**Kick-off: table robot for fruit sorting**

Packing houses and small food plants sort soft fruit by hand and can't find the people. Their integrators want a six-axis robot arm with soft grippers that they can order from our catalogue and bolt to a table beside the belt. We plan for 800 a year.

What it must do:
- Carry 7 kg including the gripping tool, centred up to 150 mm in front of the tool flange and 50 mm off its axis.
- Reach 912 mm from the base axis to the wrist centre, and swing at least 300° about the base.
- Turn at 250°/s or more on the three main axes and 400°/s on the three wrist axes.
- Repeat within ±0.05 mm, as the bare arm is also sold for assembly work.
- Carry three pieces of fruit per trip. Handle two sizes of small fruit, a small firm item and a flat slice, changing between them in under a second.
- Hold its load when the supply fails.
- Be re-zeroed on site without measuring instruments.

Limits:
- Base, shoulder and upper arm no wider than 240 mm, outside hoses apart, so that two arms can work side by side.
- No more than 45 kg with its tool, for two people to lift.
- Two shifts a day indoors, with juice splashes and wiping with a damp cloth. No hosing down.

It must fit:
- the table: four M10 bolts on a 160 mm square, and two 8 mm dowels 180 mm apart, 56 mm behind the centre;
- tools to ISO 9409-1-31.5-4-M5;
- our separate control cabinet, with six 200 V AC servo drives and 24 V brake outputs;
- the gripper air controller, which gives −60 to +100 kPa through 6 mm tubes.

We are a robot builder that machines, wires and assembles. We cut no gears and wind no motors, and each arm is put together by fitters with hand tools.

# The design

## What 7 kg at full stretch asks of each axis

The reach splits into a 50 mm shoulder offset, a 420 mm upper arm, and a 440 mm forearm set 45 mm off the elbow axis: 50 + 420 + √(440² + 45²) = 912 mm. The flange lies 73 mm beyond the wrist centre, so the payload's centre is √(223² + 50²) = 229 mm from J5.

- J2: 7 × 9.81 × 1.09 m = 75 N m. The links beyond J2, estimated at 18 kg centred 0.43 m out, add 76 N m. Total 151 N m.
- J3: 69 N × 0.67 m = 46 N m, plus about 20 N m for the links. Total 66 N m.
- J4 and J5: 69 N × 0.229 m, plus the wrist, is 16 N m.
- J6: 69 N × 0.05 m = 3.4 N m.
- J1 lifts no weight; its drive works mainly against inertia. The payload gives 7 × 1.14² = 9 kg m², and the links bring it to about 14 kg m². At 390 N m the arm reaches 300°/s in about 0.2 s.

## Keeping the arm under 240 mm wide

| Choice | Alternative | Why it loses |
|---|---|---|
| J2 motor across the shoulder, with a belt | Motor in line with the reducer | The reducer's flange ends 69 mm from the middle. A 115 mm motor behind it reaches 184 mm, and the other side needs 104 mm: 288 mm |
| Forks at J2 and J3 | One cheek | The reducer's bearing takes all the sideways moment, and the solid reducer leaves no way through for the harness |
| J6 motor in the forearm | Motor in the wrist | Its tail reaches 65 mm behind J5 and sweeps through the hoses, which cross 49 mm behind it |
| Strain wave reducers | Planetary | 3 arcminutes of backlash is 0.8 mm at 935 mm |
| Turret of grippers | Tool rack | A 90° swing there and back takes 0.6 s at top speed, before any docking |
| Sand-cast links | Milled from solid | A cutter can't reach the closed, hollow rooms |

The widest point is the shoulder over its hose saddles: 2 × (75 + 1 + 22 + 0.3 + 6) = 209 mm.

## Six drives, all belted

Every motor is a bought servo with a brake and an absolute encoder. Every reducer is a sealed strain wave unit with its own crossed roller bearing; its housing is made to order.

| Axis | Needs, N m | Motor × ratio, N m | Axis rated / peak, N m | Brake holds, N m | Speed, °/s |
|---|---|---|---|---|---|
| J1 | inertia | 2.39 × 111 = 265 | 150 / 390 | 266 | 300 |
| J2 | 151 | 2.39 × 100 = 239 | 175 / 430 | 240 | 280 |
| J3 | 66 | 1.27 × 80 = 102 | 80 / 175 | 104 | 360 |
| J4 | 16 | 0.48 × 83 = 40 | 20 / 58 | 40 | 450 |
| J5 | 16 | 0.32 × 80 = 26 | 20 / 56 | 28 | 450 |
| J6 | 3.4 | 0.32 × 50 = 16 | 7 / 23 | 17.5 | 720 |

Motor and brake figures are before losses. The motors can exceed the peaks, so the drives' current limits must hold them there.

The J1 motor stands 92 mm beside its axis and reaches into the base's rear box, which leaves the axis hollow. The two wrist motors are 99 mm long and lie across the forearm, between cover seats 100 mm apart.

J6 is driven through a belt, a cross shaft and two mitre gears of module 1 with 24 teeth. These come before the 50:1 reducer, so at peak they pass only 23 / 50 = 0.46 N m, and their backlash is divided by 50 at the flange.

## Forks, hubs and walls

At J2 and J3 the reducer enters from the right, and a hollow trunnion with a 6812 bearing carries the left side. Each output has a spigot for centring and a pin for drive. J5 is the tightest bolted joint: 56 / (6 × 0.012) = 0.78 kN on each M4 screw, about what friction gives at 6.5 kN preload and a coefficient of 0.12. It needs its 5 mm pin, which adds about 4 × 3 × 165 × 0.013 = 26 N m before the casting yields.

Between hub and fork the upper arm is a tube of 113 × 79 mm with walls of about 6 mm. J2's peak torque bends it at about 430,000 × 57 / (3.0 × 10⁶) = 8 MPa, against a fatigue strength of about 60 MPa, so stiffness and casting set the wall there, not strength. Stresses in the fork and throat are still to be worked out. The throat is scooped to let the forearm roll when folded.

Urethane stops end the travel of J1, J2, J3 and J5. Pins through reamed holes set the zero of these four axes; a 4 mm key in two slots sets J4 and J6.

## Carrying three fruits and changing grip

The hub carries three large soft grippers at 120° and a small one on its end, each with its own air tube. A bought pinch gripper with a spatula takes the firm items and slices. J6 turns from one side gripper to the next in 120 / 720 = 0.17 s at full speed.

Each pair of silicone fingers shares a 2 mm flange, which the clamp squeezes by 0.4 mm, and a bead below it seals the air. The ribbed back stretches under pressure, so the fingers curl inward.

## Making 800 a year

| Pieces | Material | Process, and what it asks |
|---|---|---|
| Base, shoulder, upper arm, elbow, forearm, wrist | A356, T6 | Sand cast on cores, then milled; 1.2° draft and 2 mm of stock |
| Six side covers, elbow cap | PC-ABS | Injection moulded; walls about 2.5 mm |
| Gaskets | Foam | Die-cut; squeezed by a third, down to hard feet or washers |
| Motor plates | Steel S235 | Laser cut and tapped; slots let the motor shift 4 mm in all to tension the belt |
| Connector panel, network blank, outlet and datum plates | Aluminium 5052 | Laser cut |
| Bottom plate, cable brackets | Steel DC01 | Laser cut; brackets bent |
| Trunnions, gear cartridge, tool stem and plate | Aluminium 6061 | Turned; both trunnion seats in one chucking |
| Turret hub, gripper bases, clamps, pinch plate | Aluminium 6061 | Milled |
| Cross shaft; tool flange | Steel C45; stainless 303 | Turned |
| Stop block | Steel S235 | Milled |
| Cable tubes, liners, hose guides | Acetal | Turned; smooth against moving cables |
| Fingers, pinch pads | Silicone | Pressed; soft enough to strip off the core |
| Spatula | Stainless 301 | Laser cut and bent |
| Encoder board | FR4 | Circuit board |

Motors, reducers, belts, pulleys, mitre gears, bearings, seals, valves and connectors are bought.

## Cables inside, gripper air outside

The harness passes J1 in a 32 mm bore, J2 and J3 in 46 mm liners, and J4 in a 17 mm bore. Between the elbow's and the forearm's brackets it has 370 mm of length, partly coiled inside the forearm to take up J4's roll. No wire crosses J5. Plug pairs in the base and elbow let the harness be changed in sections.

Six air tubes for the tool run outside in two braided hoses, through guides in the forearm's cheeks and in loops of 540 and 580 mm over the wrist.

## Building and servicing it

The J1 reducer is bolted under the shoulder, and both go into the base. The J1 and J2 motors follow, then the upper arm with its reducer and trunnion, and the J3 motor. The elbow hangs in the upper arm's fork the same way. Forearm, wrist, remaining motors, harness, covers and tool come last. Hand tools do for the screws and belts; whether they seat the pressed bearings, seal and sleeve is to be tried.

The J2 to J6 motors lie behind covers. The J1 motor leaves downward, so the arm must come off its table.

## Check against the brief

Three changes called for below are not yet in the model: it still has the weaker stops on J1, J2 and J3 and the small pinch gripper, and it lacks the valves for the six air tubes.

- **Payload:** met by the drives when holding at full stretch; J2 needs 151 of its rated 175 N m. The average torque over a working cycle is to be worked out, and the tilting moment on the reducers' own bearings is to be tested.
- **Reach:** met, 912 mm.
- **Base swing:** met as drawn, 340°; whether the stronger stops leave 300° is to be checked.
- **Speed:** met by the gearing, at 280°/s or more for 250 and 450°/s or more for 400. J5 motion adds to the J6 motor's speed, so J6 must drop slightly below 720°/s when both run flat out.
- **Repeatability:** to be tested.
- **Three fruits per trip:** met in number, with four soft grippers. Only one has small fingers, so three of the smaller size need the large ones to hold it too. Grip on each item is to be tested; at 100 kPa the pinch gripper's 10 mm bore gives under 8 N.
- **Changeover under a second:** to be timed, as the whole arm moves with the wrist.
- **Holding without power:** met for the six axes, by their brakes. The brakes sit on the motors, so a broken belt releases its axis and the arm could fall on someone: before release, the belts of J2 to J5 must be shown to carry peak torque with reserve and be given a fixed life, and the manual must have the arm propped before anyone reaches under it. Missed for the fruit if the air fails too: the tool has no valve that traps pressure in the fingers. Each of the six tubes must get a valve that shuts when power or air fails, which may slow the grip a little.
- **Zeroing:** met, with pins and keys.
- **Width:** met, 209 mm.
- **Mass:** met on an estimate of 37.5 kg. The long reducers may add 2 kg, which still fits the 45 kg.
- **Table, flange and cabinet:** met: four holes for M10 bolts on a 160 mm square, 8 mm dowel holes 180 mm apart and 56 mm behind the centre, an ISO 9409-1-31.5-4-M5 flange, and six 200 V motors with 24 V brakes.
- **Air:** the 6 mm tubes fit the soft grippers, whose fingers are still to be tested from −60 to +100 kPa. Probably missed for the pinch gripper, as small air grippers often need 200 kPa or more: a larger one that its maker rates for 100 kPa must replace it and be tested, at some cost in tool weight.
- **Two shifts, splashes and wiping:** to be tested.
- **800 a year:** processes chosen for it; output to be tested.

Weak spots that stay open:
- The hose loops stand out from the wrist, and still bend too tightly for steady cycling near the ends of J5 and J6 together, so the controller must bar those poses before release.
- The stops bear peak torque and a slow run-in, but not full speed, at which the arm could break through and strike someone. Before the first arm ships, those of J1, J2 and J3 must be made to catch it at that speed with 7 kg on, which may cost part of the 340°; J5's must be worked out for its own full speed. J4 and J6 have only software limits, past which harness or hoses would tear: the controller must get a second, independent limit for them.
- Thick spots in the shoulder, upper arm and elbow may hold pores, so the first castings must be X-rayed, and their feeding changed where pores show.

design.py (build123d, millimetres) builds the pieces and their assembly, and ends with product, the parts list, where each made piece names the folder of its shop programs. Its other words: bodies: what moves as one, the first standing still; joins: how the copies of a body hold; joints: a tree, each at 0 in the pose drawn; couples: gears, screws, belts and cables; order: each copy with the way it comes from, and how far; show: about six seconds of the product at work; stands: false if it is held, hung or bolted down; mounted: what a wall, door or bench holds; yearly: how many are made in a year; spec: the ratings, loads, sizes and flows of such a product; drives: what moves each axis; tools: tool points with their payload; harnesses: wires and cables with their ends, holds and runs, cut to length; tolerances: datums, sizes and fits that matter, by piece. Part 1 of 4:

FILE: design.py
"""Six-axis table robot, 7 kg payload and 912 mm reach, with a turret of soft grippers.

Links are drawn with x along the link, y to the robot's left and z toward its back.
The reducers and belts of J2, J3 and J5 lie on the right side, the J6 belt on the left.
"""
import math
from bisect import bisect
from functools import cache
from itertools import accumulate
from types import SimpleNamespace as Sizes
from typing import NamedTuple

from build123d import *


def polar(radius, angle, centre=(0, 0)):
    return centre[0] + radius * math.cos(math.radians(angle)), centre[1] + radius * math.sin(math.radians(angle))


def ring(diameter, count, start=0, centre=(0, 0)):
    return [polar(diameter / 2, start + k * 360 / count, centre) for k in range(count)]


def arc(centre, radius, first, last, count):
    return [polar(radius, first + (last - first) * k / (count - 1), centre) for k in range(count)]


def corners(width, height, centre=(0, 0)):
    return [(centre[0] + a * width / 2, centre[1] + b * height / 2) for a, b in ((1, 1), (-1, 1), (-1, -1), (1, -1))]


def shifted(points, by):
    return [(u + by[0], v + by[1]) for u, v in points]


# ---------------------------------------------------------------- Axes and pose
SHOULDER_HEIGHT, SHOULDER_OFFSET, UPPER_ARM, ELBOW_OFFSET, FOREARM, WRIST = 345, 50, 420, 45, 440, 73
HEADING, ELEVATION, ELBOW_BEND, ROLL, WRIST_BEND, TOOL_TURN = 16, 45.5, 98.5, 35, 32, -25
CENTRE = (0, 0)
J2_AT, J3_AT, J3_IN_ELBOW, J5_AT = (SHOULDER_OFFSET, SHOULDER_HEIGHT), (UPPER_ARM, 0), (0, -ELBOW_OFFSET), (FOREARM, 0)

# ---------------------------------------------------------------- Shop standards
DRAFT, STOCK, PRINT, LEAD_IN, SLIP = 1.2, 2, 25, 0.5, 0.03
PRESS, PUSH, K5 = 0.02, 0.02, 0.006  # bearing seats: N7 or k5 for the ring that turns under the load, g6 or H7 for the other
PLASTIC_PRESS = 0.09
EDGE_BREAK, COVE = 0.3, 1.5  # on the open edges of machined faces, and in the inside corners of mouldings
DOWEL_ZONE = 0.025  # a dowel is pressed into one piece, and slips into the other, whose hole is reamed oversize
GRUB_LENGTH, HOLLOW_KEY, SHAFT_KEY, KEYSEAT = 4, 4, (3, 6), 1.8
TIE_MOUNT, TIE_FLOOR, MOUNT_PAD, TIE_BRIDGE, BRAID, SOCKET_TAIL, EARTH_BOSS = 6, 1.5, 0.3, 10, 14, 8, 3
COVER_WALL, COVER_SEAT, FOAM, GASKET = 2.5, 3, 1.5, 1  # the foam is squeezed by a third, until the cover stands on its feet
PITCH = {3: 0.5, 4: 0.7, 5: 0.8, 6: 1.0, 8: 1.25, 10: 1.0, 20: 1.5}
CLEAR = {3: 3.4, 4: 4.5, 5: 5.5, 6: 6.6, 8: 9, 10: 11}
COARSE = {3: 3.6, 4: 4.8}  # ISO 273 coarse, for the shrinkage of the long mouldings
HEAD = {3: 5.5, 4: 7, 5: 8.5, 6: 10, 8: 13, 10: 16}
KEY = {3: 2.5, 4: 3, 5: 4, 6: 5, 8: 6, 10: 8}
WASHER = {4: (4.3, 8, 0.5), 6: (6.4, 11, 1.6), 8: (8.4, 15, 1.6)}  # ISO 7092
# An axis is at its zero when a setting pin passes its two holes (J1, J2, J3, J5) or a key lies in its two slots (J4, J6).
ZERO_PIN, ZERO_KEY = 5, 4

# ---------------------------------------------------------------- Servo motors
M750 = Sizes(frame=80, across=102, spigot=70, bolts=ring(90, 4, 45), screw=5, flange=7, stator=64, brake=31, encoder=20, cap=56, shaft=19, out=35, key=6, plate=5, sockets=74)
M400 = Sizes(frame=60, across=79, spigot=50, bolts=ring(70, 4, 45), screw=4, flange=6, stator=68, brake=31, encoder=21, cap=50, shaft=14, out=30, key=5, plate=4, sockets=78)
M150 = Sizes(frame=40, across=54, spigot=30, bolts=ring(46, 2, 45), screw=4, flange=5, stator=64, brake=32, encoder=19, cap=36, shaft=8, out=25, key=3, plate=5, sockets=74)
M100 = Sizes(frame=40, across=54, spigot=30, bolts=ring(46, 2, 45), screw=4, flange=5, stator=48, brake=32, encoder=19, cap=36, shaft=8, out=20, key=3, plate=5, sockets=80)
SOCKET_HEIGHT, SOCKET_LENGTH, SOCKET_PITCH = 9, 10, 14

# ---------------------------------------------------------------- Strain wave reducers
R1 = Sizes(pilot=85, lip=7, body=115, neck=22, flange=142, top=38, dish=104, floor=30, fixed=ring(100, 12, 2), moving=ring(132, 12, 15), screw=5, shaft=42, bore=36, out=20, gear=82, tube=ring(48, 3, 60), ratio=80)
R4 = Sizes(pilot=48, lip=4, body=70, neck=16, flange=90, top=28, dish=60, floor=22, fixed=[*arc(CENTRE, 29, -98, 70, 8), *arc(CENTRE, 29, 110, 170, 4)], moving=ring(82, 12, 15), screw=3, shaft=26, bore=21, out=34, gear=50, tube=ring(32, 3, 90), ratio=50)
# Long-cup units, 62, 52 and 42 long; the output has a spigot and a drive pin, and wall is that of the hub bolted to it
R2 = Sizes(flange=118, thick=18, body=94, gear=82, output=74, top=44, fixed=ring(106, 12, 15), screw=5, under=11.5, moving=ring(44, 8, 22.5), bolt=8, tapped=12, spigot=24, pin=8, pin_at=(30, 0), wall=8, motor=M750, out=36, ratio=100)
R3 = Sizes(flange=90, thick=15, body=72, gear=64, output=56, top=37, fixed=ring(81, 12, 15), screw=4, under=11, moving=ring(38, 8, 22.5), bolt=6, tapped=10, spigot=22, pin=6, pin_at=(23, 0), wall=7, motor=M400, out=28, ratio=80)
R5 = Sizes(flange=65, thick=11, body=50, gear=44, output=38, top=31, fixed=ring(57, 8, 22.5), screw=3, under=5, moving=ring(24, 8, 22.5)[1:-1], bolt=4, tapped=8, spigot=14, pin=5, pin_at=(13, 0), wall=5, motor=M100, out=20, ratio=80)
R6 = Sizes(flange=80, thick=15, body=52, long=19, output=59, top=10, fixed=ring(70, 8, 22.5), screw=3, moving=ring(49, 6, 30), bolt=3, tapped=7, ratio=50)
OUTPUT_PROUD = 1.5

# ---------------------------------------------------------------- Belt stages; driver is the teeth on the motor
B1 = Sizes(pitch=5, driver=26, teeth=36, belt=9, wide=12, length=340)
B2 = Sizes(pitch=5, driver=24, teeth=24, belt=15, wide=17.5, length=370)
B3 = Sizes(pitch=5, driver=24, teeth=24, belt=10, wide=13, length=450)
B4 = Sizes(pitch=3, driver=24, teeth=40, belt=9, wide=11.5, length=243)
B5 = Sizes(pitch=3, driver=30, teeth=30, belt=6, wide=8.5, length=318)
B6 = Sizes(pitch=3, driver=30, teeth=30, belt=6, wide=8.5, length=438)
TAKE_UP = 4
PLATE_SCREW = {4: Sizes(length=12, washer=9, thick=0.8), 5: Sizes(length=14, washer=10, thick=1)}  # washers ISO 10673 N


def span(stage):
    """From pulley to pulley."""
    straight = (stage.length - stage.pitch * (stage.driver + stage.teeth) / 2) / 2
    return straight - (stage.pitch * (stage.teeth - stage.driver) / (2 * math.pi)) ** 2 / (2 * straight)


# ---------------------------------------------------------------- Base; its front is +y
DRUM, BASE_TOP, BASE_WALL, FOOT_X, FOOT_Y, FOOT_TOP = 198, 183, 6, 99, 94, 16
BOX_X, BOX_TOP, FRAME_X, FRAME_FRONT, FRAME_TOP, BASE_REAR = 70, 179, 78, -134, 181, -155
ANCHORS, ANCHOR_SEAT, ANCHOR_LENGTH, FOOT_DOWELS = corners(160, 160), 13, 25, [(90, -56), (-90, -56)]
DECK, DECK_UNDER, DECK_BOSS, BOTTOM_OPENING, BOTTOM_SEAT, BOTTOM_SHEET = 146, 139, 160, 154, 3.5, 1.5
J1_WAY = 257
J1_MOTOR, J1_LEDGE, J1_PULLEY = polar(span(B1), J1_WAY), 126, 126.5
J1_PLATE_SCREWS = [(31, -72), (31, -116), (-56, -33)]
BOTTOM_SCREWS = [*arc(CENTRE, 83, -20, 200, 4), (40, -141), (-40, -141)]
SEAL_BORE, SEAL_OUTSIDE, SEAL_WIDTH, SLEEVE_BORE = 155, 170, 6, 150
STOP_AT, STOP_SIZE, STOP_POCKET, STOP_PAD = (0, -124), (16, 24, 22), 3, (22, 17, 4)
STOP_SCREWS = [(0, 6), (0, -6)]
J1_ZERO = (93, -150)  # radius and angle on the shoulder
DATUM_AT, DATUM_SIZE, DATUM_SCREWS, DATUM_HOLES = (0, 10), (84, 16, 2.5), [(36, 2), (-36, 2)], [(24, -2), (-24, -2)]
BASE_BRACKET, BASE_EARTH, BASE_LUG = (52.5, -72), (56, -52), 58
BOX_BLEND, FRAME_ROUND = 15, 4

# Connector panel, as (x, z)
PANEL_SIZE, PANEL_AT, BLANK_SHEET = (152, 175, 4), (0, 91.5), 3
PANEL_FOAM, PANEL_WASHER, EARTH_AT, EARTH_WASHER, EARTH_RING = 1.2, (4.3, 9, 0.8), (45, 130), (3.2, 6, 0.8), 0.8
PANEL_SCREWS = [(x, PANEL_AT[1] + z) for x in (-69.5, 0, 69.5) for z in (-81, 0, 81) if x or z]
WINDOW = (124, 147)
PANEL_IN, PANEL_OUT = BASE_REAR - PANEL_WASHER[2], BASE_REAR - PANEL_WASHER[2] - PANEL_SIZE[2]
MAIN_AT, SIGNAL_AT, LAN_AT, AIR_PORTS = (27, 46), (35, 100), (34, 144), [(0, 102), (-38, 102)]
MAIN_SCREWS, SIGNAL_SCREWS, LAN_SCREWS = corners(41, 41), corners(25, 31), [(0, 15), (0, -15)]
BOARD_AT, BOARD_SIZE, BOARD_CORNER, BOARD_SCREWS, SPACER = (-17, 137), (86, 52, 1.6), 3, [(20, -3), (-20, -3)], 8
CELL_AT = (0, -16.2)  # on the board

# ---------------------------------------------------------------- Shoulder, as (x, z)
DISC, DISC_UNDER, DISC_TOP, SHOULDER_FLOOR, SKIRT = 202, 185, 195, 195, 177
CHEEK = [(-58, DISC_TOP), (-61, 228), (-59, 256), (-52, 286), (-41, 317), (-26, 350), (-10, 379), *arc(J2_AT, 70, 125, -25, 7), (94, 285), (79, 256), (72, 230), (67, DISC_TOP)]
CHEEK_IN, CHEEK_WEB, CHEEK_OUT = 42, 51, 75
CHEEK_SCREWS = [(-54, 208), (-38, 308), polar(64, 130, J2_AT), polar(64, 60, J2_AT), polar(64, -10, J2_AT), (78, 269), (62, 205)]
SLOPE = 45
SADDLE = [(-100, 285), (26, 285), polar(76, -SLOPE, (26, 285))]
NOSE = [(60, 186, 238, 56, 4), (77, 186, 228, 39, 4), (99, 186, 213, 18, 4), (113, 186, 202.5, 6, 5), (122, 186, 193.5, 6, 5)]
NOSE_ROOM = [(58, 222, 34, 6), (76, 218, 28, 6), (97, 204, 8, 3)]  # x, top, half width, corner radius
BUMPER, BUMPER_SEAT, BUMPER_SCREWS, BUMPER_REAR, BUMPER_FRONT = (22, 60, 9), 2, [(0, 18), (0, -18)], -55.5, 57.5
J2_WAY = 238.5
J2_MOTOR, J2_PULLEY, J2_SHIFT = polar(span(B2), J2_WAY, J2_AT), CHEEK_WEB + R2.thick + 0.5, 7
J2_PLATE_SCREWS = [(7, 288), (-30, 291), (41, 214)]
SHOULDER_BRACKET, SHOULDER_EARTH = (48, 282), (70, 280)
J2_ZERO = (52, 90)  # radius and angle on the upper arm

# Trunnion and its 6812 bearing, at J2 and J3
TRUNNION_SCREWS, TRUNNION_FLANGE, TRUNNION_PILOT, TRUNNION_BORE, TRUNNION_LIP = ring(79, 6), 88, 68, 50, 4
SUPPORT, SUPPORT_DEPTH, LINER_WALL = (60, 78, 10), 22, 2

# ---------------------------------------------------------------- Upper arm; rows are x, z from, z to, half width, fullness
HUB_RADIUS, HUB_HALF = 60, 40
BEAM = [(0, -57, 57, 37, 5), (42, -55, 62, 38, 4.5), (85, -48, 65, 39.5, 4), (132, -47, 68, 50, 3.8), (181, -49, 71, 63, 3.8), (230, -52, 73, 72, 4), (280, -52, 72, 73, 4), (335, -43, 58, 68, 4)]
BEAM_ROOM = [(30, -49, 54, 31.5, 4.5), (85, -42, 59, 34, 4), (132, -41, 62, 44, 3.8), (181, -43, 65, 53, 4.2), (230, -45, 66, 54, 6), (280, -44, 64, 54, 8), (308, -43, 62, 54, 8)]
THROAT_WALL = 8
OVAL = [(189, 10), (195, 36), (214, 57), (250, 67), (310, 65), (370, 60), *arc((423, 0), 55, 85, -95, 7), (365, -50), (313, -46), (270, -47), (236, -46), (208, -33), (194, -14)]
FORK_IN, FORK_WEB, FORK_OUT, FORK_DEPTH = 52, 61, 77, 109
OVAL_SCREWS = [(195, 10), (251, 61), (238, -40), polar(50, 75, J3_AT), polar(49.5, -90, J3_AT)]
J3_WAY = 177
J3_MOTOR, J3_PULLEY = polar(span(B3), J3_WAY, J3_AT), FORK_WEB + R3.thick + 0.5
J3_PLATE_SCREWS = shifted([(-40, 0), (42, 26), (42, -30)], J3_MOTOR)
ARM_BRACKET, ARM_TIE, ARM_EARTH = (335, -16), (310, 38), (360, -26)
J3_ZERO = (-50, 0)  # from the axis
FOLDED, FORE_SWEEP = 155, 71  # the throat clears the rolling forearm up to this bend

# ---------------------------------------------------------------- Elbow, about the J4 axis
ELBOW_HALF, ELBOW_TOP, ELBOW_BOTTOM, ELBOW_REAR, ELBOW_FRONT, ELBOW_ROUND, ELBOW_WALL = 50, 43, -103, -58, 98, 12, 5
CAP = [(0, -103, 42, 49.5), (3, -102.9, 41.9, 49.4), (17, -102.2, 33, 47.7), (27, -100.5, 20, 45), (32, -96, 2, 40)]
# The room in the cap: as above, then the radii of its corners and of the walls round the screw grooves
CAP_ROOM = [(0, -100.5, 39.5, 47, 9.5, 5.6), (2, -100.4, 39.4, 46.9, 9.5, 5.7), (16, -99.7, 30.5, 45.2, 9.5, 6), (25, -98.5, 18, 43, 10, 6.2), (28.5, -95.8, 5, 40, 9.5, 6.4), (29.5, -94, 0, 38.5, 8.5, 7.5)]
CAP_SCREWS = corners(88, 66, (0, -57))
CAP_WAYS = [(at, 0 if at[0] > 0 else 180) for at in CAP_SCREWS]
J4_SEAT, J4_WALL, J4_LEDGE, J4_PULLEY = 75, 7, 39, 41
J4_WAY, J4_EARS = -80.5, [(-12, 35), (0, 35), (-25, -17)]
J4_MOTOR = polar(span(B4), J4_WAY)
J4_PLATE_SCREWS = shifted(J4_EARS, J4_MOTOR)
BUFFER_AT, BUFFER, BUFFER_SPIGOT, BUFFER_SEAT = (80, -15), (26, 10), (10, 2.5), 3
ELBOW_BRACKET, ELBOW_EARTH, ELBOW_LUG = (0, 17), (-33, 28), 10
J4_ZERO, ZERO_SLOT = -47, 12  # the floor and the length of the two slots

# ---------------------------------------------------------------- Forearm, as (x, z)
FORE_REAR, FORE_SEAM, FORE_HALF, FORE_SEAT, FORE_SLOT = 99, 198, 53, 50, 42.5
FORE_SIDE = [(FORE_SEAM, 48), (255, 48), (304, 48), (350, 46.5), (395, 44.5), (420, 43.5), *arc(J5_AT, 42.5, 90, -90, 9), (420, -44), (395, -46), (350, -50), (304, -52), (255, -52), (FORE_SEAM, -48)]
FORE_SCREWS = [(212, 41), (206, 0), (212, -42), (297, 43), (297, -46), (368, 40.5), (368, -43), *arc(J5_AT, 37.5, 90, -90, 3)]
CROTCH = [(322, 80), (322, 60), (352, 43), (361, 20), (361, -20), (352, -43), (322, -63), (322, -85)]
CROTCH_BOSS = 376
HOSE_AT, HOSE_HOLE, GUIDE = (391, 0), 23, 20
GUIDE_BORE, GUIDE_NECK, GUIDE_FLARE = 13, (3, 11), 1.7
J5_ZERO, J5_PIN = polar(39.5, 20), 3
J5_MOTOR, J6_MOTOR, WRIST_PULLEY = (FOREARM - span(B5), 0), (FOREARM - span(B6), 0), FORE_SEAT + R5.thick + 0.5
WRIST_PLATE_SCREWS = [(0, 30), (0, -37)]
FORE_BRACKET, RIGHT_TIE, LEFT_TIE, FORE_EARTH = (228, -29.5), (280, 30), (283, -38), (230, 32)
# Its top, as (x, y)
FORE_TOP, TOP_WALL, SEAM, SEAM_FLOOR, FORE_PAD = 48.5, 5.5, 2.4, 47.5, (108, 20)
FORE_CEILING = FORE_TOP - TOP_WALL
SILENCERS, PORTS = [(224, 2), (280, 2)], [(234 + 8.5 * k, -8 - 9 * (k % 2)) for k in range(6)]
VALVE_AT, VALVE, VALVE_STUB, EXHAUST_THREAD = (251, -3), (70, 38, 18), 8, 8
VALVE_INLETS, VALVE_SOCKET = [(237, -3), (237, 9)], (225, -3)  # in its underside
OUTLET_AT, OUTLET_SHEET, OUTLET_SCREWS, TOOL_SOCKET_SCREWS = (313, 0), 3, corners(35, 35), corners(16, 16)

# ---------------------------------------------------------------- Wrist
WRIST_RADIUS, WRIST_HALF, WRIST_FACE = 36, 41, 53
WRIST_NOSE = [(0, -34.5, 34.5, 39.5, 5), (20, -37.5, 37.5, 40, 3.6), (40, -39.5, 39.5, 40, 2.3), (WRIST_FACE + 4, -40, 40, 40, 2)]
CARTRIDGE_SEAT, CARTRIDGE_PILOT, CARTRIDGE_SCREWS, CARTRIDGE_ENDS = 39, 33, ring(41, 4, 45), (24, 54)
WRIST_BEARING, SHAFT_BEARING, WRIST_BEARING_AT, END_PLAY = (50, 65, 7), (8, 16, 5), 44, 0.1
SHAFT_SPACERS = (8.05, 10, 1), (8.05, 10, WRIST_PULLEY - CARTRIDGE_ENDS[1])
MITRE_TEETH, MITRE_MODULE, MITRE_FACE, MITRE_BACK, MITRE_GRUB = 24, 1, 5, 23, 19.25
KEYS = [(0, 18), (0, WRIST_PULLEY + B6.wide / 2)]  # on the cross shaft
GEAR_WAY, GREASE_AT, GREASE_SEAT = 27, (0, 10), 33.5

# ---------------------------------------------------------------- Tool, along z from the flange face
FLANGE_SPIGOT, FLANGE_RECESS, FLANGE_SCREWS, FLANGE_PIN = 40, 20, ring(31.5, 4, 45), [polar(15.75, 0)]  # ISO 9409-1-31.5-4-M5
ADAPTER, ADAPTER_TOP, STEM, STEM_COLLAR, STEM_LIP, STEM_TOP = 62, 12, 40, 54, 6, 85
PIN_SLOT = (6.5, 5 + SLIP)
STEM_SCREWS, HUB_SCREWS, HUB_SEAT = ring(53, 4, 45), [polar(23.5, angle) for angle in (62, 163.5, 196.5, 298)], 12
HUB_WIDE, HUB_NARROW, HUB_LENGTH, TOOL_PILOT, STATIONS = 27, 33, 44, 16, (0, 120, 240)
GRIPPER_HEIGHT, GRIPPER_PORT, GRIPPER_HALF = 20, 9, 16
GRIPPER_SCREWS, GRIPPER_PINS, GRIPPER_FLOOR, SEAL_WASHER = [(0, 10), (0, -10)], [(11, 7), (-11, -7)], 5, (4.5, 7, 1)
CLAMP_SCREWS, CLAMP = [*corners(37, 34), (0, 28), (0, -28)], 6
FINGER_GAP, FINGER_FLANGE, FINGER_SQUEEZE = 7, 2, 0.4
FINGER_FOOT, BEAD = (31, 45, 11.5), (2, 1.2)
# A finger's sections: height, half width, depth, spread
FINGER = [(2, 12, 15, 0), (8, 12, 15, 0), (11, 14, 19, 0), (14.5, 12, 15, 0.3), (18, 14, 19, 0.6), (21.5, 12, 15, 1), (25, 14, 19, 1.5), (28.5, 12, 14.5, 2), (32, 13.5, 18, 2.5), (36, 11.5, 13, 3), (44, 10, 9, 4.5), (48.5, 8.2, 5.5, 5), (51, 7, 4.5, 3.5)]
SMALL_FINGER = [(FINGER_FLANGE + 0.8 * (z - FINGER_FLANGE), 0.75 * half, 0.75 * depth, 3.5 + spread / 2) for z, half, depth, spread in FINGER]
PINCH_BODY, PINCH_PLATE, PINCH_SCREWS, PINCH_BODY_SCREWS = (22, 20, 38), 6, [(17, 0), (-17, 0)], [(6, 0), (-6, 0)]
JAW, JAWS, PINCH_PORTS, PAD_GRIP = (3, 6, 13), [(6, 0), (-6, 0)], [(0, 22), (0, 33)], 0.4
PINCH_HOLES, FITTING, ELBOW_FITTING = 14, 16, 9
BLADE = Sizes(wide=18, thick=1.5, foot=6, long=36, angle=53, radius=6, screw=3, holes=[(0, 5), (0, -5)])
BRACKET = Sizes(wide=20, thick=1.5, foot=7, long=19, angle=90, radius=1.5, screw=4, holes=[(0, 5), (0, -5)])


# ================================================================ Faces and machined features
class Side(NamedTuple):
    """A flat face of a piece: its sketch plane, and whether it looks along that plane's normal or against it."""
    plane: Plane
    sign: int = 1

    @property
    def out(self):
        return self.plane.z_dir * self.sign

    def at(self, point=CENTRE, lift=0, turn=0):
        origin = self.plane.from_local_coords(point) + self.out * lift
        return Plane(origin, self.plane.x_dir, self.out).location * Rot(0, 0, turn * self.sign)

    def each(self, points, lift=0):
        return [self.at(point, lift) for point in points]


def side(way, at):
    """The face that looks along way, such as "-Y", at that coordinate. Points on it are (y, z), (x, z) or (x, y)."""
    plane = {"X": Plane.YZ.offset(at), "Y": Plane.XZ.offset(-at), "Z": Plane.XY.offset(at)}[way[1]]
    return Side(plane, 1 if way in ("+X", "-Y", "+Z") else -1)


FEATURES = []  # the feature tree of the piece in hand, in the order of machining


def spun(profile):
    """A solid of revolution about z from (radius, z) points."""
    with BuildPart() as solid:
        with BuildSketch(Plane.XZ):
            Polygon(*profile, align=None)
        revolve(axis=Axis.Z)
    return solid.part


def round_feature(kind, name, on, points, profile, **sizes):
    FEATURES.append(Sizes(kind=kind, name=name, on=on, points=points, **sizes))
    tool = spun(profile)
    add([place * tool for place in on.each(points)], mode=Mode.SUBTRACT)


def drill(name, on, points, d, depth):
    round_feature("drill", name, on, points, [(0, 1), (d / 2, 1), (d / 2, -depth), (0, -depth - 0.3 * d)], d=d, depth=depth)


def tap(name, on, points, d, depth):
    core, deep = d - PITCH[d], depth + 2 * PITCH[d]
    profile = [(0, 1), (d / 2, 1), (d / 2, -depth), (core / 2, -depth), (core / 2, -deep), (0, -deep - 0.3 * core)]
    round_feature("tap", name, on, points, profile, d=d, depth=depth, core=core, deep=deep)


def ream(name, on, points, d, depth):
    core, deep = round(d - 0.2, 1), depth + 1
    profile = [(0, 0), (d / 2 + 0.3, 0), (d / 2, -0.3), (d / 2, -depth), (core / 2, -depth), (core / 2, -deep), (0, -deep - 0.3 * core)]
    round_feature("ream", name, on, points, profile, d=d, depth=depth, core=core, deep=deep)


def bore(name, on, points, d, depth, cored=0, fit=False, over=0):
    """A flat-bottomed round pocket that also clears over above the face. A fit is H7 and has a lead-in."""
    mouth = [(d / 2 + LEAD_IN, 0), (d / 2, -LEAD_IN)] if fit else [(d / 2, over)]
    round_feature("bore", name, on, points, [(0, over), *mouth, (d / 2, -depth), (0, -depth)], d=d, depth=depth, cored=cored, fit=fit, over=over)


def mill(name, on, region, over, open_sides=False):
    """Clears region from over above the face down to it."""
    FEATURES.append(Sizes(kind="face" if open_sides else "pocket", name=name, on=on, region=region, over=over))
    add([Solid.extrude(on.plane * face, on.out * over) for face in region.faces()], mode=Mode.SUBTRACT)


def skim(name, on, region, open_sides=False):
    """Only notes the cut that takes off what a cast side, or a riser's stub on it, stands over its size, so that it runs clear of the fork."""
    FEATURES.append(Sizes(kind="face" if open_sides else "pocket", name=name, on=on, region=region, over=STOCK))


def break_edges(name, on):
    """The open edges of a machined face are broken by EDGE_BREAK; they are drawn sharp"""
    FEATURES.append(Sizes(kind="edges", name=name, on=on))


def break_rim():
    """The rim of the pocket milled last is broken by EDGE_BREAK; it is drawn sharp"""
    FEATURES.append(Sizes(**vars(FEATURES[-1]) | {"kind": "rim"}))


def back_face(name, on, d, depth, over, through):
    """Faces the far side of a wall from within its bore."""
    round_feature("back", name, on, [CENTRE], [(0, -depth), (d / 2, -depth), (d / 2, -depth - over), (0, -depth - over)], d=d, depth=depth, over=over, through=through)


# ================================================================ Sketches and flowing bodies
def patch(u0, u1, v0, v1, radius=0):
    return polygon([(u0, v0), (u1, v0), (u1, v1), (u0, v1)], radius)


def polygon(points, radius=0):
    with BuildSketch() as sketch:
        Polygon(*(points if turning(points) > 0 else points[::-1]), align=None)
        if radius:
            fillet(sketch.vertices(), radius)
    return sketch.sketch


def disc(diameter, *centres):
    with BuildSketch() as sketch:
        with Locations(*(centres or [CENTRE])):
            Circle(diameter / 2)
    return sketch.sketch


def turning(points):
    return math.copysign(1, sum(a[0] * b[1] - a[1] * b[0] for a, b in zip(points, [*points[1:], points[0]])))


def grown(points, by):
    """The outline moved outward by a distance, or by one for each point."""
    way, out = turning(points), []
    for k, point in enumerate(points):
        a, p, b = Vector(points[k - 1]), Vector(point), Vector(points[(k + 1) % len(points)])
        m, n = (edge.normalized().cross(Vector(0, 0, way)) for edge in (p - a, b - p))
        q = p + (m + n) * ((by[k] if isinstance(by, list) else by) / (1 + m.dot(n)))
        out.append((q.X, q.Y))
    return out


def outline(points, like=None):
    """A face inside a fair curve through points. An oval closes on itself, the others by a straight edge."""
    like = like or points
    closed = like is OVAL
    run = [0, *accumulate(math.dist(a, b) for a, b in zip(like, like[1:] + like[:closed]))]
    curve = Edge.make_spline([Vector(p) for p in points], periodic=closed, parameters=run)
    face = Face(Wire([curve] if closed else [curve, Edge.make_line(points[-1], points[0])]))
    return Sketch([face if face.normal_at().Z > 0 else -face])


def prism(axis, region, first, last):
    way = Vector(*(float(axis == name) for name in "XYZ"))
    return Part([Solid.extrude(side("+" + axis, first).plane * face, way * (last - first)) for face in region.faces()])


def stack(axis, levels, ruled=True):
    """A loft along an axis through (coordinate, sketch) levels."""
    return Solid.make_loft([side("+" + axis, at).plane * sketch.face().outer_wire() for at, sketch in levels], ruled)


def lean(depth):
    return depth * math.tan(math.radians(DRAFT))


def drafted(axis, points, half, radius=0):
    """A block that has this outline at both ends and swells by the draft toward the parting in its middle."""
    end, middle = polygon(points, radius), polygon(grown(points, lean(half)), radius and radius + lean(half))
    return stack(axis, [(-half, end), (0, middle), (half, end)])


def drafted_section(low, high, half, radius):
    """A rounded oblong in (y, z) whose top and bottom lean away from the parting y = 0."""
    with BuildSketch() as sketch:
        Polygon((half, low), (half, high), (0, high + lean(half)), (-half, high), (-half, low), (0, low - 2.8 * lean(half)), align=None)
        fillet(sketch.vertices().filter_by(lambda v: abs(v.X) > 1), radius)
    return sketch.sketch


def section(x, low, high, half, fullness):
    """The outline across a link at x. Fullness 2 is an ellipse, 6 nearly square."""
    middle, reach, edges = (low + high) / 2, (high - low) / 2, []
    for wide in (half, -half):
        turns = [k * math.pi / 400 for k in range(401)]
        rise = [math.sin(t) ** (2 / fullness) if 0 < k < 400 else 0 for k, t in enumerate(turns)]
        fine = [Vector(x, wide * r, middle + (reach - 1.5 * lean(half) * r) * math.copysign(abs(math.cos(t)) ** (2 / fullness), math.cos(t))) for t, r in zip(turns, rise)]
        run = [0, *accumulate((b - a).length for a, b in zip(fine, fine[1:]))]
        spots = [(bisect(run, s := run[-1] * k / 12) - 1, s) for k in range(1, 12)]
        points = [fine[0], *(fine[i] + (fine[i + 1] - fine[i]) * ((s - run[i]) / (run[i + 1] - run[i])) for i, s in spots), fine[-1]]
        ways = [Vector(0, way * wide, -1.5 * lean(half)).normalized() * (run[-1] / 12) for way in (1, -1)]
        edges.append(Edge.make_spline(points, ways, parameters=list(range(13)), scale=False))
    return Wire(edges)


def flowing(rows, count=14):
    """A smooth body along x, lofted at even steps on curves that pass through the rows and never overshoot them."""
    steps = [b[0] - a[0] for a, b in zip(rows, rows[1:])]
    rates = [[(v - u) / h for u, v in zip(a, b)] for a, b, h in zip(rows, rows[1:], steps)]
    slopes = [rates[0], *([2 * p * q / (p + q) if p * q > 0 else 0 for p, q in zip(a, b)] for a, b in zip(rates, rates[1:])), rates[-1]]
    wires = []
    for i in range(count):
        x = rows[0][0] + i * sum(steps) / (count - 1)
        k = min(bisect([row[0] for row in rows], x), len(steps)) - 1
        t, h = (x - rows[k][0]) / steps[k], steps[k]
        ends = zip(rows[k], rows[k + 1], slopes[k], slopes[k + 1])
        wires.append(section(*((1 + 2 * t) * (1 - t) ** 2 * a + t * (1 - t) ** 2 * h * p + t * t * (3 - 2 * t) * b + t * t * (t - 1) * h * q for a, b, p, q in ends)))
    return Solid.make_loft(wires)


def round_core(on, steps, at=CENTRE):
    """A stepped round core behind a face, from (diameter, depth) steps, with its tapered print."""
    radius, profile, top = steps[0][0] / 2, [], 4
    for diameter, depth in steps:
        profile += [(diameter / 2, top), (diameter / 2, -depth)]
        top = -depth
    return on.at(at) * spun([(0, PRINT + radius / 8), (radius - 2, PRINT), *profile, (0, top)])


def pocket_core(points, screws, floor, rim, wall=6):
    """The room under a side cover, which leaves a wall and a boss at each screw."""
    region = outline(grown(points, -wall), points) - disc(11, *screws)
    return prism("Y", region, floor, rim + math.copysign(STOCK, rim))


# ================================================================ Base
def blended_box():
    """The rear box's plan, whose sides run into the drum in a radius."""
    with BuildSketch() as plan:
        add([disc(DRUM - 0.2), patch(-BOX_X, BOX_X, BASE_REAR, 0)])
        fillet(plan.vertices().filter_by(lambda v: BASE_REAR + 1 < v.Y < -1), BOX_BLEND)
        add(patch(-DRUM, DRUM, BASE_REAR, -DRUM / 4), mode=Mode.INTERSECT)
    return plan.sketch


@cache
def base_outside():
    with BuildPart() as body:
        add(prism("Z", disc(DRUM), 5, BASE_TOP + 10))
        add(drafted("X", corners(240, 2 * (BASE_TOP + STOCK)), DRUM / 2 + 1), mode=Mode.INTERSECT)
        add(drafted("X", [(-FOOT_Y, -STOCK), (FOOT_Y, -STOCK), (FOOT_Y, FOOT_TOP), (-FOOT_Y, FOOT_TOP)], FOOT_X - 1, 1.5))
        add(drafted("X", [(-43, -1), (43, -1), (43, 20), (-43, 20)], FOOT_X + 3))
        add(drafted("X", [(80, -1), (FOOT_X + 3, -1), (FOOT_X + 3, 20), (80, 20)], 42))
        add(drafted("X", [(FRAME_FRONT - 6, 2), (0, 2), (0, BOX_TOP), (FRAME_FRONT - 6, BOX_TOP)], BOX_X + BOX_BLEND) & prism("Z", blended_box(), 0, BASE_TOP))
        frame = [(BASE_REAR - STOCK, 1), (FRAME_FRONT, 1), (FRAME_FRONT, FRAME_TOP), (BASE_REAR - STOCK, FRAME_TOP)]
        block = drafted("X", frame, FRAME_X)
        add(block.fillet(FRAME_ROUND, [e for e in block.edges() if abs(e.center().X) > FRAME_X - 1 and e.center().Y > BASE_REAR and e.center().Z > FOOT_TOP]))
        add(drafted("X", corners(STOP_SIZE[1] + 10, 12, (STOP_AT[1], BASE_TOP - 4)), STOP_SIZE[0] + 2))
    return body.part


def bottom_opening(margin=0):
    with BuildSketch() as keyhole:
        Circle(BOTTOM_OPENING / 2 + margin)
        add(patch(-64 - margin / 2, 64 + margin / 2, -134 - margin, 0, 6 + margin / 4))
    return keyhole.sketch


@cache
def base_cores():
    """Motor room, the deck under the J1 reducer and the posts of the motor plate"""
    with BuildPart() as core:
        with BuildSketch(Plane.XY.offset(13)):
            Circle(DRUM / 2 - BASE_WALL)
            add(patch(5 - BOX_X, BOX_X - 5, BASE_REAR + 12, 0, 5))
        extrude(amount=159)
        fillet(core.edges().group_by(Axis.Z)[0] + core.edges().group_by(Axis.Z)[-1], 3)
        add(prism("Z", disc(DECK_BOSS), DECK_UNDER - 1.5, BASE_TOP), mode=Mode.SUBTRACT)
        add(prism("Z", slot(CENTRE, J1_WAY, 33, span(B1)) - disc(13, *R1.fixed), J1_LEDGE, DECK_UNDER + 1))
        add(prism("Z", disc(14, *J1_PLATE_SCREWS), J1_LEDGE - STOCK, BASE_TOP), mode=Mode.SUBTRACT)
        add(prism("Z", patch(BASE_BRACKET[0] - 8, 90, BASE_BRACKET[1] - 10, BASE_EARTH[1] + 5, 4), BASE_LUG - STOCK, BASE_LUG + 9), mode=Mode.SUBTRACT)
        add(prism("Z", polygon(corners(STOP_SIZE[0] + 8, STOP_SIZE[1] + 4, STOP_AT), 5), BASE_TOP - 16, BASE_TOP), mode=Mode.SUBTRACT)
        add(prism("Z", bottom_opening(), -6, 17))
        add(prism("Y", polygon(corners(*WINDOW, PANEL_AT), 6), BASE_REAR - 6, BASE_REAR + 14))
        add(round_core(side("+Z", BASE_TOP), [(R1.flange, BASE_TOP - DECK - STOCK), (R1.pilot - 5, BASE_TOP - DECK_UNDER + 7)]))
    return [core.part]


def bracket_seat(on, at, way):
    """For a cable bracket that points along way"""
    holes = [polar(across, way + 90, at) for _, across in BRACKET.holes]
    bore("bracket seat", on, holes, 22, 0, over=STOCK)
    tap("bracket screws", on, holes, 4, 11)


def earth_seat(on, at):
    """Left bare of paint"""
    bore("earth seat", on, [at], 12, 0, over=STOCK)
    tap("earth screw", on, [at], 4, 14)


def make_base():
    under, top, rear, front = side("-Z", 0), side("+Z", BASE_TOP), side("-Y", BASE_REAR), side("+Y", FOOT_X + 0.5)
    with BuildPart() as base:
        add(base_outside())
        add(base_cores(), mode=Mode.SUBTRACT)
        mill("mounting face", under, patch(-104, 104, -160, 104), 5, True)
        mill("bottom plate seat", side("-Z", BOTTOM_SEAT), bottom_opening(12) + patch(-90, 90, -175, -FOOT_Y + 6, 9), BOTTOM_SEAT)
        ream("dowel holes", under, FOOT_DOWELS, 8, FOOT_TOP + 2)
        tap("bottom plate screws", side("-Z", BOTTOM_SEAT), BOTTOM_SCREWS, 3, 9)
        bore("motor plate posts", side("-Z", J1_LEDGE), J1_PLATE_SCREWS, 17, 0, over=STOCK)
        tap("motor plate screws", side("-Z", J1_LEDGE), J1_PLATE_SCREWS, 5, 13)
        bore("reducer screw seats", side("-Z", DECK_UNDER), R1.fixed, 10, 0, over=STOCK)
        bracket_seat(side("-Z", BASE_LUG), BASE_BRACKET, 180)
        earth_seat(side("-Z", BASE_LUG), BASE_EARTH)
        mill("top face", top, patch(-100, 100, -142, 100), 5, True)
        bore("seal seat", top, [CENTRE], SEAL_OUTSIDE, SEAL_WIDTH, R1.flange, True)
        bore("skirt clearance", top, [CENTRE], SEAL_BORE + 3, SEAL_WIDTH + 1, R1.flange)
        bore("reducer seat", top, [CENTRE], R1.flange + 4, BASE_TOP - DECK, R1.pilot - 5)
        bore("reducer pilot", side("+Z", DECK), [CENTRE], R1.pilot, 9, R1.pilot - 5, True)
        drill("reducer screws", side("+Z", DECK), R1.fixed, CLEAR[5], 9)
        mill("stop block pocket", side("+Z", BASE_TOP - STOP_POCKET), polygon(corners(STOP_SIZE[0] + 0.1, STOP_SIZE[1] + 0.6, STOP_AT), 2.5), STOP_POCKET)
        tap("stop block screws", side("+Z", BASE_TOP - STOP_POCKET), shifted(STOP_SCREWS, STOP_AT), 6, 15)
        ream("zero hole", top, [polar(J1_ZERO[0], J1_ZERO[1] + 90)], ZERO_PIN, 6)
        bore("anchor seats", side("+Z", ANCHOR_SEAT), ANCHORS, 18, 0, over=5)
        drill("anchor holes", under, ANCHORS, CLEAR[10], FOOT_TOP + 2)
        mill("panel face", rear, patch(-80, 80, 0, 185), 5, True)
        tap("panel screws", rear, PANEL_SCREWS, 4, 8)
        for way, at in (("+X", FOOT_X + 0.5), ("-X", -FOOT_X - 0.5)):
            mill("side datum", side(way, at), patch(-46, 46, -1, 23), 3, True)
            tap("datum plate screws", side(way, at), shifted(DATUM_SCREWS, DATUM_AT), 3, 7)
            break_edges("side datum", side(way, at))
        mill("front datum", front, patch(-44, 44, -1, 23), 4, True)
        for name, on in (("mounting face", under), ("bottom plate seat", side("-Z", BOTTOM_SEAT)), ("top face", top), ("panel face", rear), ("front datum", front)):
            break_edges(name, on)
    return base.part


# ================================================================ Shoulder
@cache
def shoulder_outside():
    def cheek(y, swell):
        back = [(x - swell * math.exp(-((z - 248) / 74) ** 2) * (x < 0), z) for x, z in CHEEK]
        foot = [(back[0][0], DISC_UNDER + 4), *back[1:-1], (back[-1][0], DISC_UNDER + 4)]
        return y, outline(grown(foot, lean(CHEEK_OUT - abs(y))), CHEEK)

    rim = CHEEK_OUT + STOCK
    with BuildPart() as body:
        for d, under in ((DISC, DISC_UNDER - STOCK), (SLEEVE_BORE + 2 * STOCK, SKIRT - STOCK)):
            slab = drafted("Y", [(-d, under), (d, under), (d, DISC_TOP + 1), (-d, DISC_TOP + 1)], d / 2 + 1)
            add(slab & prism("Z", disc(d), SKIRT - 10, DISC_TOP + 10))
        add([stack("Y", [cheek(hand * y, swell) for y, swell in ((0, 17), (20, 16), (40, 13), (60, 7.5), (rim, 0))], False) for hand in (1, -1)])
        add(flowing(NOSE))
    return body.part


@cache
def shoulder_cores():
    """The gap between the cheeks, and the motor tunnel with both side rooms and the hollow of the nose"""
    gap = drafted("Y", [*SADDLE, (150, SADDLE[-1][1]), (150, 445), (SADDLE[0][0], 445)], CHEEK_IN)
    gap &= prism("Y", polygon([(-110, SADDLE[0][1]), *SADDLE[1:], (160, SADDLE[-1][1]), (160, 455), (-110, 455)]), -50, 50)
    back = [(-58.5, 196), (-58.5, 272), (-50, 280.5), (24, 280.5), (33, 271)]
    with BuildPart() as core:
        add(prism("Y", polygon([(-58.5, SHOULDER_FLOOR), *back[1:4], (53, 251), (53, 233), (63, 223), (62, SHOULDER_FLOOR)], 2), -CHEEK_IN, CHEEK_WEB + 3))
        add(prism("Y", polygon([*back, (33, 257), (42, 255), (42, 225), (33, 222), (33, 196)], 1.5), -CHEEK_WEB - 7.2, -CHEEK_IN + 1))
        add(prism("Y", polygon([(-50, 202), (-62, 208), (-69, 240), (-66.5, 265), (-61, 278), (-50, 278)], 4), -30, 30))
        add(prism("Y", patch(-44, 36, 198.5, 210, 2), -CHEEK_OUT - STOCK, -CHEEK_WEB - 2))
        add(stack("X", [(x, patch(-half, half, SHOULDER_FLOOR, top, radius)) for x, top, half, radius in NOSE_ROOM]))
        for hand in (1, -1):
            add(pocket_core(CHEEK, CHEEK_SCREWS, hand * (CHEEK_WEB + 1.5), hand * CHEEK_OUT))
        add(prism("Y", disc(11, SHOULDER_EARTH), CHEEK_WEB, CHEEK_WEB + EARTH_BOSS + STOCK), mode=Mode.SUBTRACT)
        add(round_core(side("-Z", SKIRT), [(R1.flange - 5, 5), (R1.dish + 4, 22)]))
    hubs = [prism("Y", disc(R2.body - 6, J2_AT), -CHEEK_WEB - 2, -CHEEK_IN), prism("Y", disc(TRUNNION_PILOT - 6, J2_AT), CHEEK_IN, CHEEK_WEB + 2)]
    return [core.part + hubs, gap]


def fork_seats(at, reducer, web, inner, rim):
    """Seats in a fork for a reducer on the right and a trunnion on the left, bored in line"""
    right, left, thick = side("-Y", -web), side("+Y", web), web - inner
    bore("reducer seat", right, [at], reducer.flange + 1, 0, reducer.body - 6, over=rim - web)
    bore("reducer pilot", right, [at], reducer.body, thick + 1, reducer.body - 6, True)
    tap("reducer screws", right, shifted(reducer.fixed, at), reducer.screw, thick + 2)
    bore("trunnion seat", left, [at], TRUNNION_FLANGE + 2, 0, TRUNNION_PILOT - 6, over=rim - web)
    bore("trunnion pilot", left, [at], TRUNNION_PILOT, thick + 1, TRUNNION_PILOT - 6, True)
    tap("trunnion screws", left, shifted(TRUNNION_SCREWS, at), 4, thick + 2)


def bumper_seats():
    """On the saddle's top and on its slope."""
    x, z = SADDLE[1]
    return Side(Plane(Pos(BUMPER_REAR, 0, z))), Side(Plane(Pos(x, 0, z) * Rot(0, SLOPE, 0) * Pos(BUMPER_FRONT, 0, 0)))


def zero_hole(on, at):
    bore("zero plug seat", on, [at], 12, 0, over=STOCK)
    ream("zero hole", on, [at], ZERO_PIN, 10)


def make_shoulder():
    seat, right = side("-Z", DECK + R1.top), side("-Y", -CHEEK_WEB)
    with BuildPart() as shoulder:
        add(shoulder_outside())
        add(shoulder_cores(), mode=Mode.SUBTRACT)
        mill("skirt face", side("-Z", SKIRT), patch(-82, 82, -82, 82), 5, True)
        mill("sleeve seat", side("-Z", DISC_UNDER), disc(DISC + 22) - disc(SLEEVE_BORE + 4 * PRESS), DISC_UNDER - SKIRT)
        bore("reducer seat", side("-Z", SKIRT), [CENTRE], R1.flange + 0.1, DECK + R1.top - SKIRT, R1.dish, True)
        tap("J1 output screws", seat, R1.moving, 5, 10.5)
        break_edges("skirt", side("-Z", SKIRT))
        break_edges("disc", side("-Z", DISC_UNDER))
        for way, hand in (("-Y", -1), ("+Y", 1)):
            mill("cover face", side(way, hand * CHEEK_OUT), patch(-70, 125, DISC_TOP + 14, 420), 3, True)
            mill("cover ledge", side(way, hand * CHEEK_OUT), patch(-85, 95, DISC_TOP, DISC_TOP + 24, 9), DISC / 2 - CHEEK_OUT + 1)
            break_rim()
            tap("cover screws", side(way, hand * CHEEK_OUT), CHEEK_SCREWS, 4, 8)
            break_edges("cover face", side(way, hand * CHEEK_OUT))
        fork_seats(J2_AT, R2, CHEEK_WEB, CHEEK_IN, CHEEK_OUT)
        mill("motor plate seat", right, polygon([(-46, 270), (-38, 302), (12, 302), (54, 250), (54, 202), (20, 202)], 5), 2)
        tap("motor plate screws", right, J2_PLATE_SCREWS, 5, 11)
        bracket_seat(side("+Y", CHEEK_WEB), SHOULDER_BRACKET, 180)
        earth_seat(side("+Y", CHEEK_WEB + EARTH_BOSS), SHOULDER_EARTH)
        ream("J1 zero hole", side("-Z", DISC_UNDER), [polar(*J1_ZERO)], ZERO_PIN, 15)
        zero_hole(side("+Y", CHEEK_WEB), polar(J2_ZERO[0], J2_ZERO[1] + 90, J2_AT))
        for on in bumper_seats():
            tap("bumper screws", on, BUMPER_SCREWS, 4, 8.5)
    return shoulder.part


# ================================================================ Upper arm
@cache
def upper_arm_outside():
    def pad(y, flare):
        return y, outline([(x - flare * max(0, (262 - x) / 73) ** 2, z) for x, z in grown(OVAL, lean(FORK_OUT - y))], OVAL)

    with BuildPart() as body:
        add(stack("Y", [pad(0, 12), pad(56, 12), pad(70, 2), pad(FORK_OUT + STOCK, 0)]))
        mirror(about=Plane.XZ)
        add(flowing(BEAM))
        add(stack("Y", [(-HUB_HALF, disc(2 * HUB_RADIUS)), (0, disc(2 * (HUB_RADIUS + lean(HUB_HALF)))), (HUB_HALF, disc(2 * HUB_RADIUS))]))
    return body.part


def hub_wall(reducer, web):
    """The cast inner face of the wall that a reducer's output is bolted to."""
    return reducer.top + reducer.wall + STOCK - web


def reducer_core(at, reducer, web, half):
    return round_core(side("-Y", -half), [(reducer.body - 2, half - web + reducer.top - STOCK), (reducer.spigot - 4, half + hub_wall(reducer, web) + 1)], at)


def forearm_sweep(wall):
    """The room in which the folded forearm rolls, and a wall round it."""
    folded, first = Pos(UPPER_ARM, 0, 0) * Rot(0, FOLDED, 0) * Pos(0, 0, ELBOW_OFFSET), FORE_REAR - 3 - wall
    return folded * side("+X", 0).at(turn=90) * spun([(0, first - 5), (FORE_SWEEP + wall, first), (FORE_SWEEP + wall, FORE_SEAM), (0, FORE_SEAM + 5)])


@cache
def upper_arm_cores():
    """The hollow beam with its hub and side rooms"""
    throat = [(UPPER_ARM + 85, 95), (289, 95), (305, 55), (UPPER_ARM - FORK_DEPTH, 25), (UPPER_ARM - FORK_DEPTH, -25), (312, -85), (UPPER_ARM + 85, -85)]
    gap = drafted("Y", throat, FORK_IN, 12)
    gap += forearm_sweep(0) & drafted("Y", [(240, -84), (UPPER_ARM, -84), (UPPER_ARM, 0), (240, 0)], FORK_OUT)
    with BuildPart() as core:
        add(flowing(BEAM_ROOM))
        add(prism("Y", polygon(grown(throat, THROAT_WALL), 12 + THROAT_WALL), -FORK_OUT, FORK_OUT), mode=Mode.SUBTRACT)
        add(forearm_sweep(5.5), mode=Mode.SUBTRACT)
        add(prism("Y", disc(110), -HUB_HALF, hub_wall(R2, CHEEK_WEB)), mode=Mode.SUBTRACT)
        add(prism("Y", disc(94), 25, HUB_HALF), mode=Mode.SUBTRACT)
        add(prism("Y", disc(106), hub_wall(R2, CHEEK_WEB), 25))
        add(round_core(side("+Y", HUB_HALF), [(TRUNNION_PILOT - 2, 20)]))
        add(reducer_core(CENTRE, R2, CHEEK_WEB, HUB_HALF))
        for hand in (1, -1):
            add(pocket_core(OVAL, OVAL_SCREWS, hand * (FORK_WEB + 1.5), hand * FORK_OUT))
        add(prism("Y", disc(11, ARM_EARTH), FORK_WEB, FORK_WEB + EARTH_BOSS + STOCK), mode=Mode.SUBTRACT)
        add(prism("Y", polygon(shifted([(-33, -32), (33, -32), (33, 41), (-33, 41)], J3_MOTOR), 5), -FORK_WEB - 2, -40))
        add(prism("Y", patch(212, 296, -30, 50, 14), 40, FORK_WEB + 2))
        add(prism("Y", disc(R3.body - 6, J3_AT), -FORK_WEB - 2, -FORK_IN))
        add(prism("Y", disc(TRUNNION_PILOT - 6, J3_AT), FORK_IN, FORK_WEB + 2))
    return [core.part, gap]


def output_seat(at, reducer, web, half, cored):
    face = side("-Y", reducer.top - web)
    bore("output face", side("-Y", -half), [at], reducer.body + 2, half - web + reducer.top, cored, over=1)
    bore("output pilot", face, [at], reducer.spigot, reducer.wall + STOCK + 1, cored, True)
    drill("output screws", face, shifted(reducer.moving, at), CLEAR[reducer.bolt], reducer.wall + STOCK + 1)
    ream("drive pin", face, shifted([reducer.pin_at], at), reducer.pin, reducer.wall + STOCK + 1)

def hub_seats(at, reducer, web, half):
    """Seats in a hub for a reducer's output on the right and the support bearing on the left, bored in line"""
    output_seat(at, reducer, web, half, reducer.spigot - 4)
    bore("bearing seat", side("+Y", half), [at], SUPPORT[1] - PRESS, half - web + SUPPORT_DEPTH, TRUNNION_PILOT - 2, True)
    bore("bearing shoulder", side("+Y", half), [at], SUPPORT[1] - 5, 17, TRUNNION_PILOT - 2)
    seat = round(2 * math.hypot(*reducer.moving[0])) + WASHER[reducer.bolt][1] + 5
    bore("washer seat", side("+Y", hub_wall(reducer, web) - STOCK), [at], seat, 0, reducer.spigot, over=STOCK)


def make_upper_arm():
    right, left = side("-Y", -FORK_WEB), side("+Y", FORK_WEB)
    with BuildPart() as arm:
        add(upper_arm_outside())
        add(upper_arm_cores(), mode=Mode.SUBTRACT)
        for way, hand in (("-Y", -1), ("+Y", 1)):
            mill("cover face", side(way, hand * FORK_OUT), patch(185, 482, -60, 72), 3, True)
            tap("cover screws", side(way, hand * FORK_OUT), OVAL_SCREWS, 4, 8)
            skim("hub side", side(way, hand * HUB_HALF), disc(2 * HUB_RADIUS + 6))
            break_edges("cover face", side(way, hand * FORK_OUT))
            break_edges("hub side", side(way, hand * HUB_HALF))
        hub_seats(CENTRE, R2, CHEEK_WEB, HUB_HALF)
        fork_seats(J3_AT, R3, FORK_WEB, FORK_IN, FORK_OUT)
        mill("motor plate seat", right, polygon(shifted([(-52, -12), (-34, -36), (55, -39), (55, 36), (-34, 36), (-52, 12)], J3_MOTOR), 5), 2)
        tap("motor plate screws", right, J3_PLATE_SCREWS, 4, 10)
        bracket_seat(left, ARM_BRACKET, 90)
        earth_seat(side("+Y", FORK_WEB + EARTH_BOSS), ARM_EARTH)
        bore("tie mount seat", left, [ARM_TIE], 22, 0, over=STOCK)
        tap("tie mount screw", left, [ARM_TIE], 3, 10)
        zero_hole(left, *shifted([J3_ZERO], J3_AT))
        ream("J2 zero hole", side("+Y", HUB_HALF), [polar(*J2_ZERO)], ZERO_PIN, 6)
        mill("gate stub", side("+Y", -18), patch(-HUB_RADIUS - 20, 0.2 - HUB_RADIUS, -20, 20, 9), HUB_HALF + 19)
    return arm.part


# ================================================================ Elbow
ELBOW_ROWS = [(ELBOW_REAR - 4, ELBOW_BOTTOM, ELBOW_TOP - 1, ELBOW_ROUND), (50, ELBOW_BOTTOM, ELBOW_TOP, ELBOW_ROUND), (64, -94, ELBOW_TOP + 0.5, ELBOW_ROUND), (79, -52, 47, 9), (88, -49, 49, 7), (ELBOW_FRONT + 4, -49, 49, 7)]


@cache
def elbow_outside():
    with BuildPart() as body:
        add(stack("X", [(x, drafted_section(low, high, ELBOW_HALF, radius)) for x, low, high, radius in ELBOW_ROWS]))
        add(drafted("Y", [(ELBOW_REAR - STOCK, -120), (ELBOW_FRONT + STOCK, -120), (ELBOW_FRONT + STOCK, 70), (ELBOW_REAR - STOCK, 70)], ELBOW_HALF + 1), mode=Mode.INTERSECT)
    return body.part


@cache
def elbow_cores():
    """Room for the J4 motor, with the J3 bosses and the posts of motor plate and bracket"""
    half, low, high = ELBOW_HALF - ELBOW_WALL, ELBOW_BOTTOM + ELBOW_WALL, ELBOW_TOP - ELBOW_WALL
    rows = [(ELBOW_REAR - 6, low), (48, low), (59, -91), (J4_SEAT - J4_WALL - 1.5, -70)]
    wall, boss = hub_wall(R3, FORK_WEB), R3.body / 2 + 5
    with BuildPart() as core:
        add(stack("X", [(x, patch(-half, half, bottom, high, ELBOW_ROUND - ELBOW_WALL)) for x, bottom in rows]))
        add(side("+Y", wall).at(J3_IN_ELBOW) * spun([(0, -ELBOW_HALF), (boss, -ELBOW_HALF), (boss, -7.5), (boss - 7.5, 0), (0, 0)]), mode=Mode.SUBTRACT)
        add(prism("Y", disc(SUPPORT[1] + 12, J3_IN_ELBOW) + disc(13, *shifted([J3_ZERO], J3_IN_ELBOW)), 35, ELBOW_HALF), mode=Mode.SUBTRACT)
        add(prism("X", disc(10, *CAP_SCREWS), ELBOW_REAR - 6, ELBOW_REAR + 13), mode=Mode.SUBTRACT)
        add(prism("X", patch(-5, 17, -42, -32, 4.5) + patch(-17.5, -8.5, low - 5, -84, 4), J4_LEDGE - STOCK, J4_SEAT), mode=Mode.SUBTRACT)
        lugs = patch(-4.5, 4.5, ELBOW_BRACKET[1], ELBOW_TOP) + polygon(corners(19, 10, ELBOW_BRACKET), 4) + patch(-ELBOW_HALF, ELBOW_EARTH[0] + 5, ELBOW_EARTH[1] - 5, ELBOW_TOP, 4)
        add(prism("X", lugs, ELBOW_LUG - STOCK, ELBOW_LUG + 8), mode=Mode.SUBTRACT)
        add(round_core(side("+X", ELBOW_FRONT), [(R4.flange - 3, 9), (R4.body - 2, ELBOW_FRONT - J4_SEAT - STOCK), (R4.pilot - 5, 34)]))
        add(round_core(side("+Y", ELBOW_HALF), [(TRUNNION_PILOT - 2, 16)], J3_IN_ELBOW))
        add(reducer_core(J3_IN_ELBOW, R3, FORK_WEB, ELBOW_HALF))
    return [core.part]


def buffer_seat(on, at):
    bore("buffer spigot", on, [at], BUFFER_SPIGOT[0], BUFFER_SPIGOT[1] + 0.3)
    tap("buffer screw", on, [at], 5, 14.5)


def zero_slot(first, last):
    mill("zero slot", side("-Z", J4_ZERO), patch(first, last, -ZERO_KEY / 2, ZERO_KEY / 2, 1.8), 6)
    break_rim()


def make_elbow():
    front, rear = side("+X", ELBOW_FRONT), side("-X", ELBOW_REAR)
    with BuildPart() as elbow:
        add(elbow_outside())
        add(elbow_cores(), mode=Mode.SUBTRACT)
        mill("cap face", rear, patch(-52, 52, -106, 46), 4, True)
        tap("cap screws", rear, CAP_SCREWS, 3, 8)
        bore("motor plate posts", side("-X", J4_LEDGE), J4_PLATE_SCREWS, 16, 0, over=STOCK)
        tap("motor plate screws", side("-X", J4_LEDGE), J4_PLATE_SCREWS, 4, 11)
        bracket_seat(side("-X", ELBOW_LUG), ELBOW_BRACKET, -90)
        earth_seat(side("-X", ELBOW_LUG), ELBOW_EARTH)
        mill("front face", front, patch(-52, 52, -52, 52), 4, True)
        bore("flange clearance", front, [CENTRE], R4.flange + 2, 11, R4.body - 2)
        bore("reducer seat", front, [CENTRE], R4.body + 3, ELBOW_FRONT - J4_SEAT, R4.pilot - 5)
        bore("reducer pilot", side("+X", J4_SEAT), [CENTRE], R4.pilot, J4_WALL + 2, R4.pilot - 5, True)
        drill("reducer screws", side("+X", J4_SEAT), R4.fixed, CLEAR[3], J4_WALL + 1)
        back_face("reducer screw seat", side("+X", J4_SEAT), 66, J4_WALL, 4, R4.pilot)
        hub_seats(J3_IN_ELBOW, R3, FORK_WEB, ELBOW_HALF)
        for way, hand in (("-Y", -1), ("+Y", 1)):
            skim("side", side(way, hand * ELBOW_HALF), patch(ELBOW_REAR, ELBOW_FRONT, ELBOW_BOTTOM, ELBOW_TOP), True)
            buffer_seat(side(way, hand * ELBOW_HALF), BUFFER_AT)
        for name, on in (("cap face", rear), ("front face", front), ("right side", side("-Y", -ELBOW_HALF))):
            break_edges(name, on)
        ream("zero hole", side("+Y", ELBOW_HALF), shifted([J3_ZERO], J3_IN_ELBOW), ZERO_PIN, 6)
        zero_slot(ELBOW_FRONT - ZERO_SLOT, ELBOW_FRONT + 4)
    return elbow.part
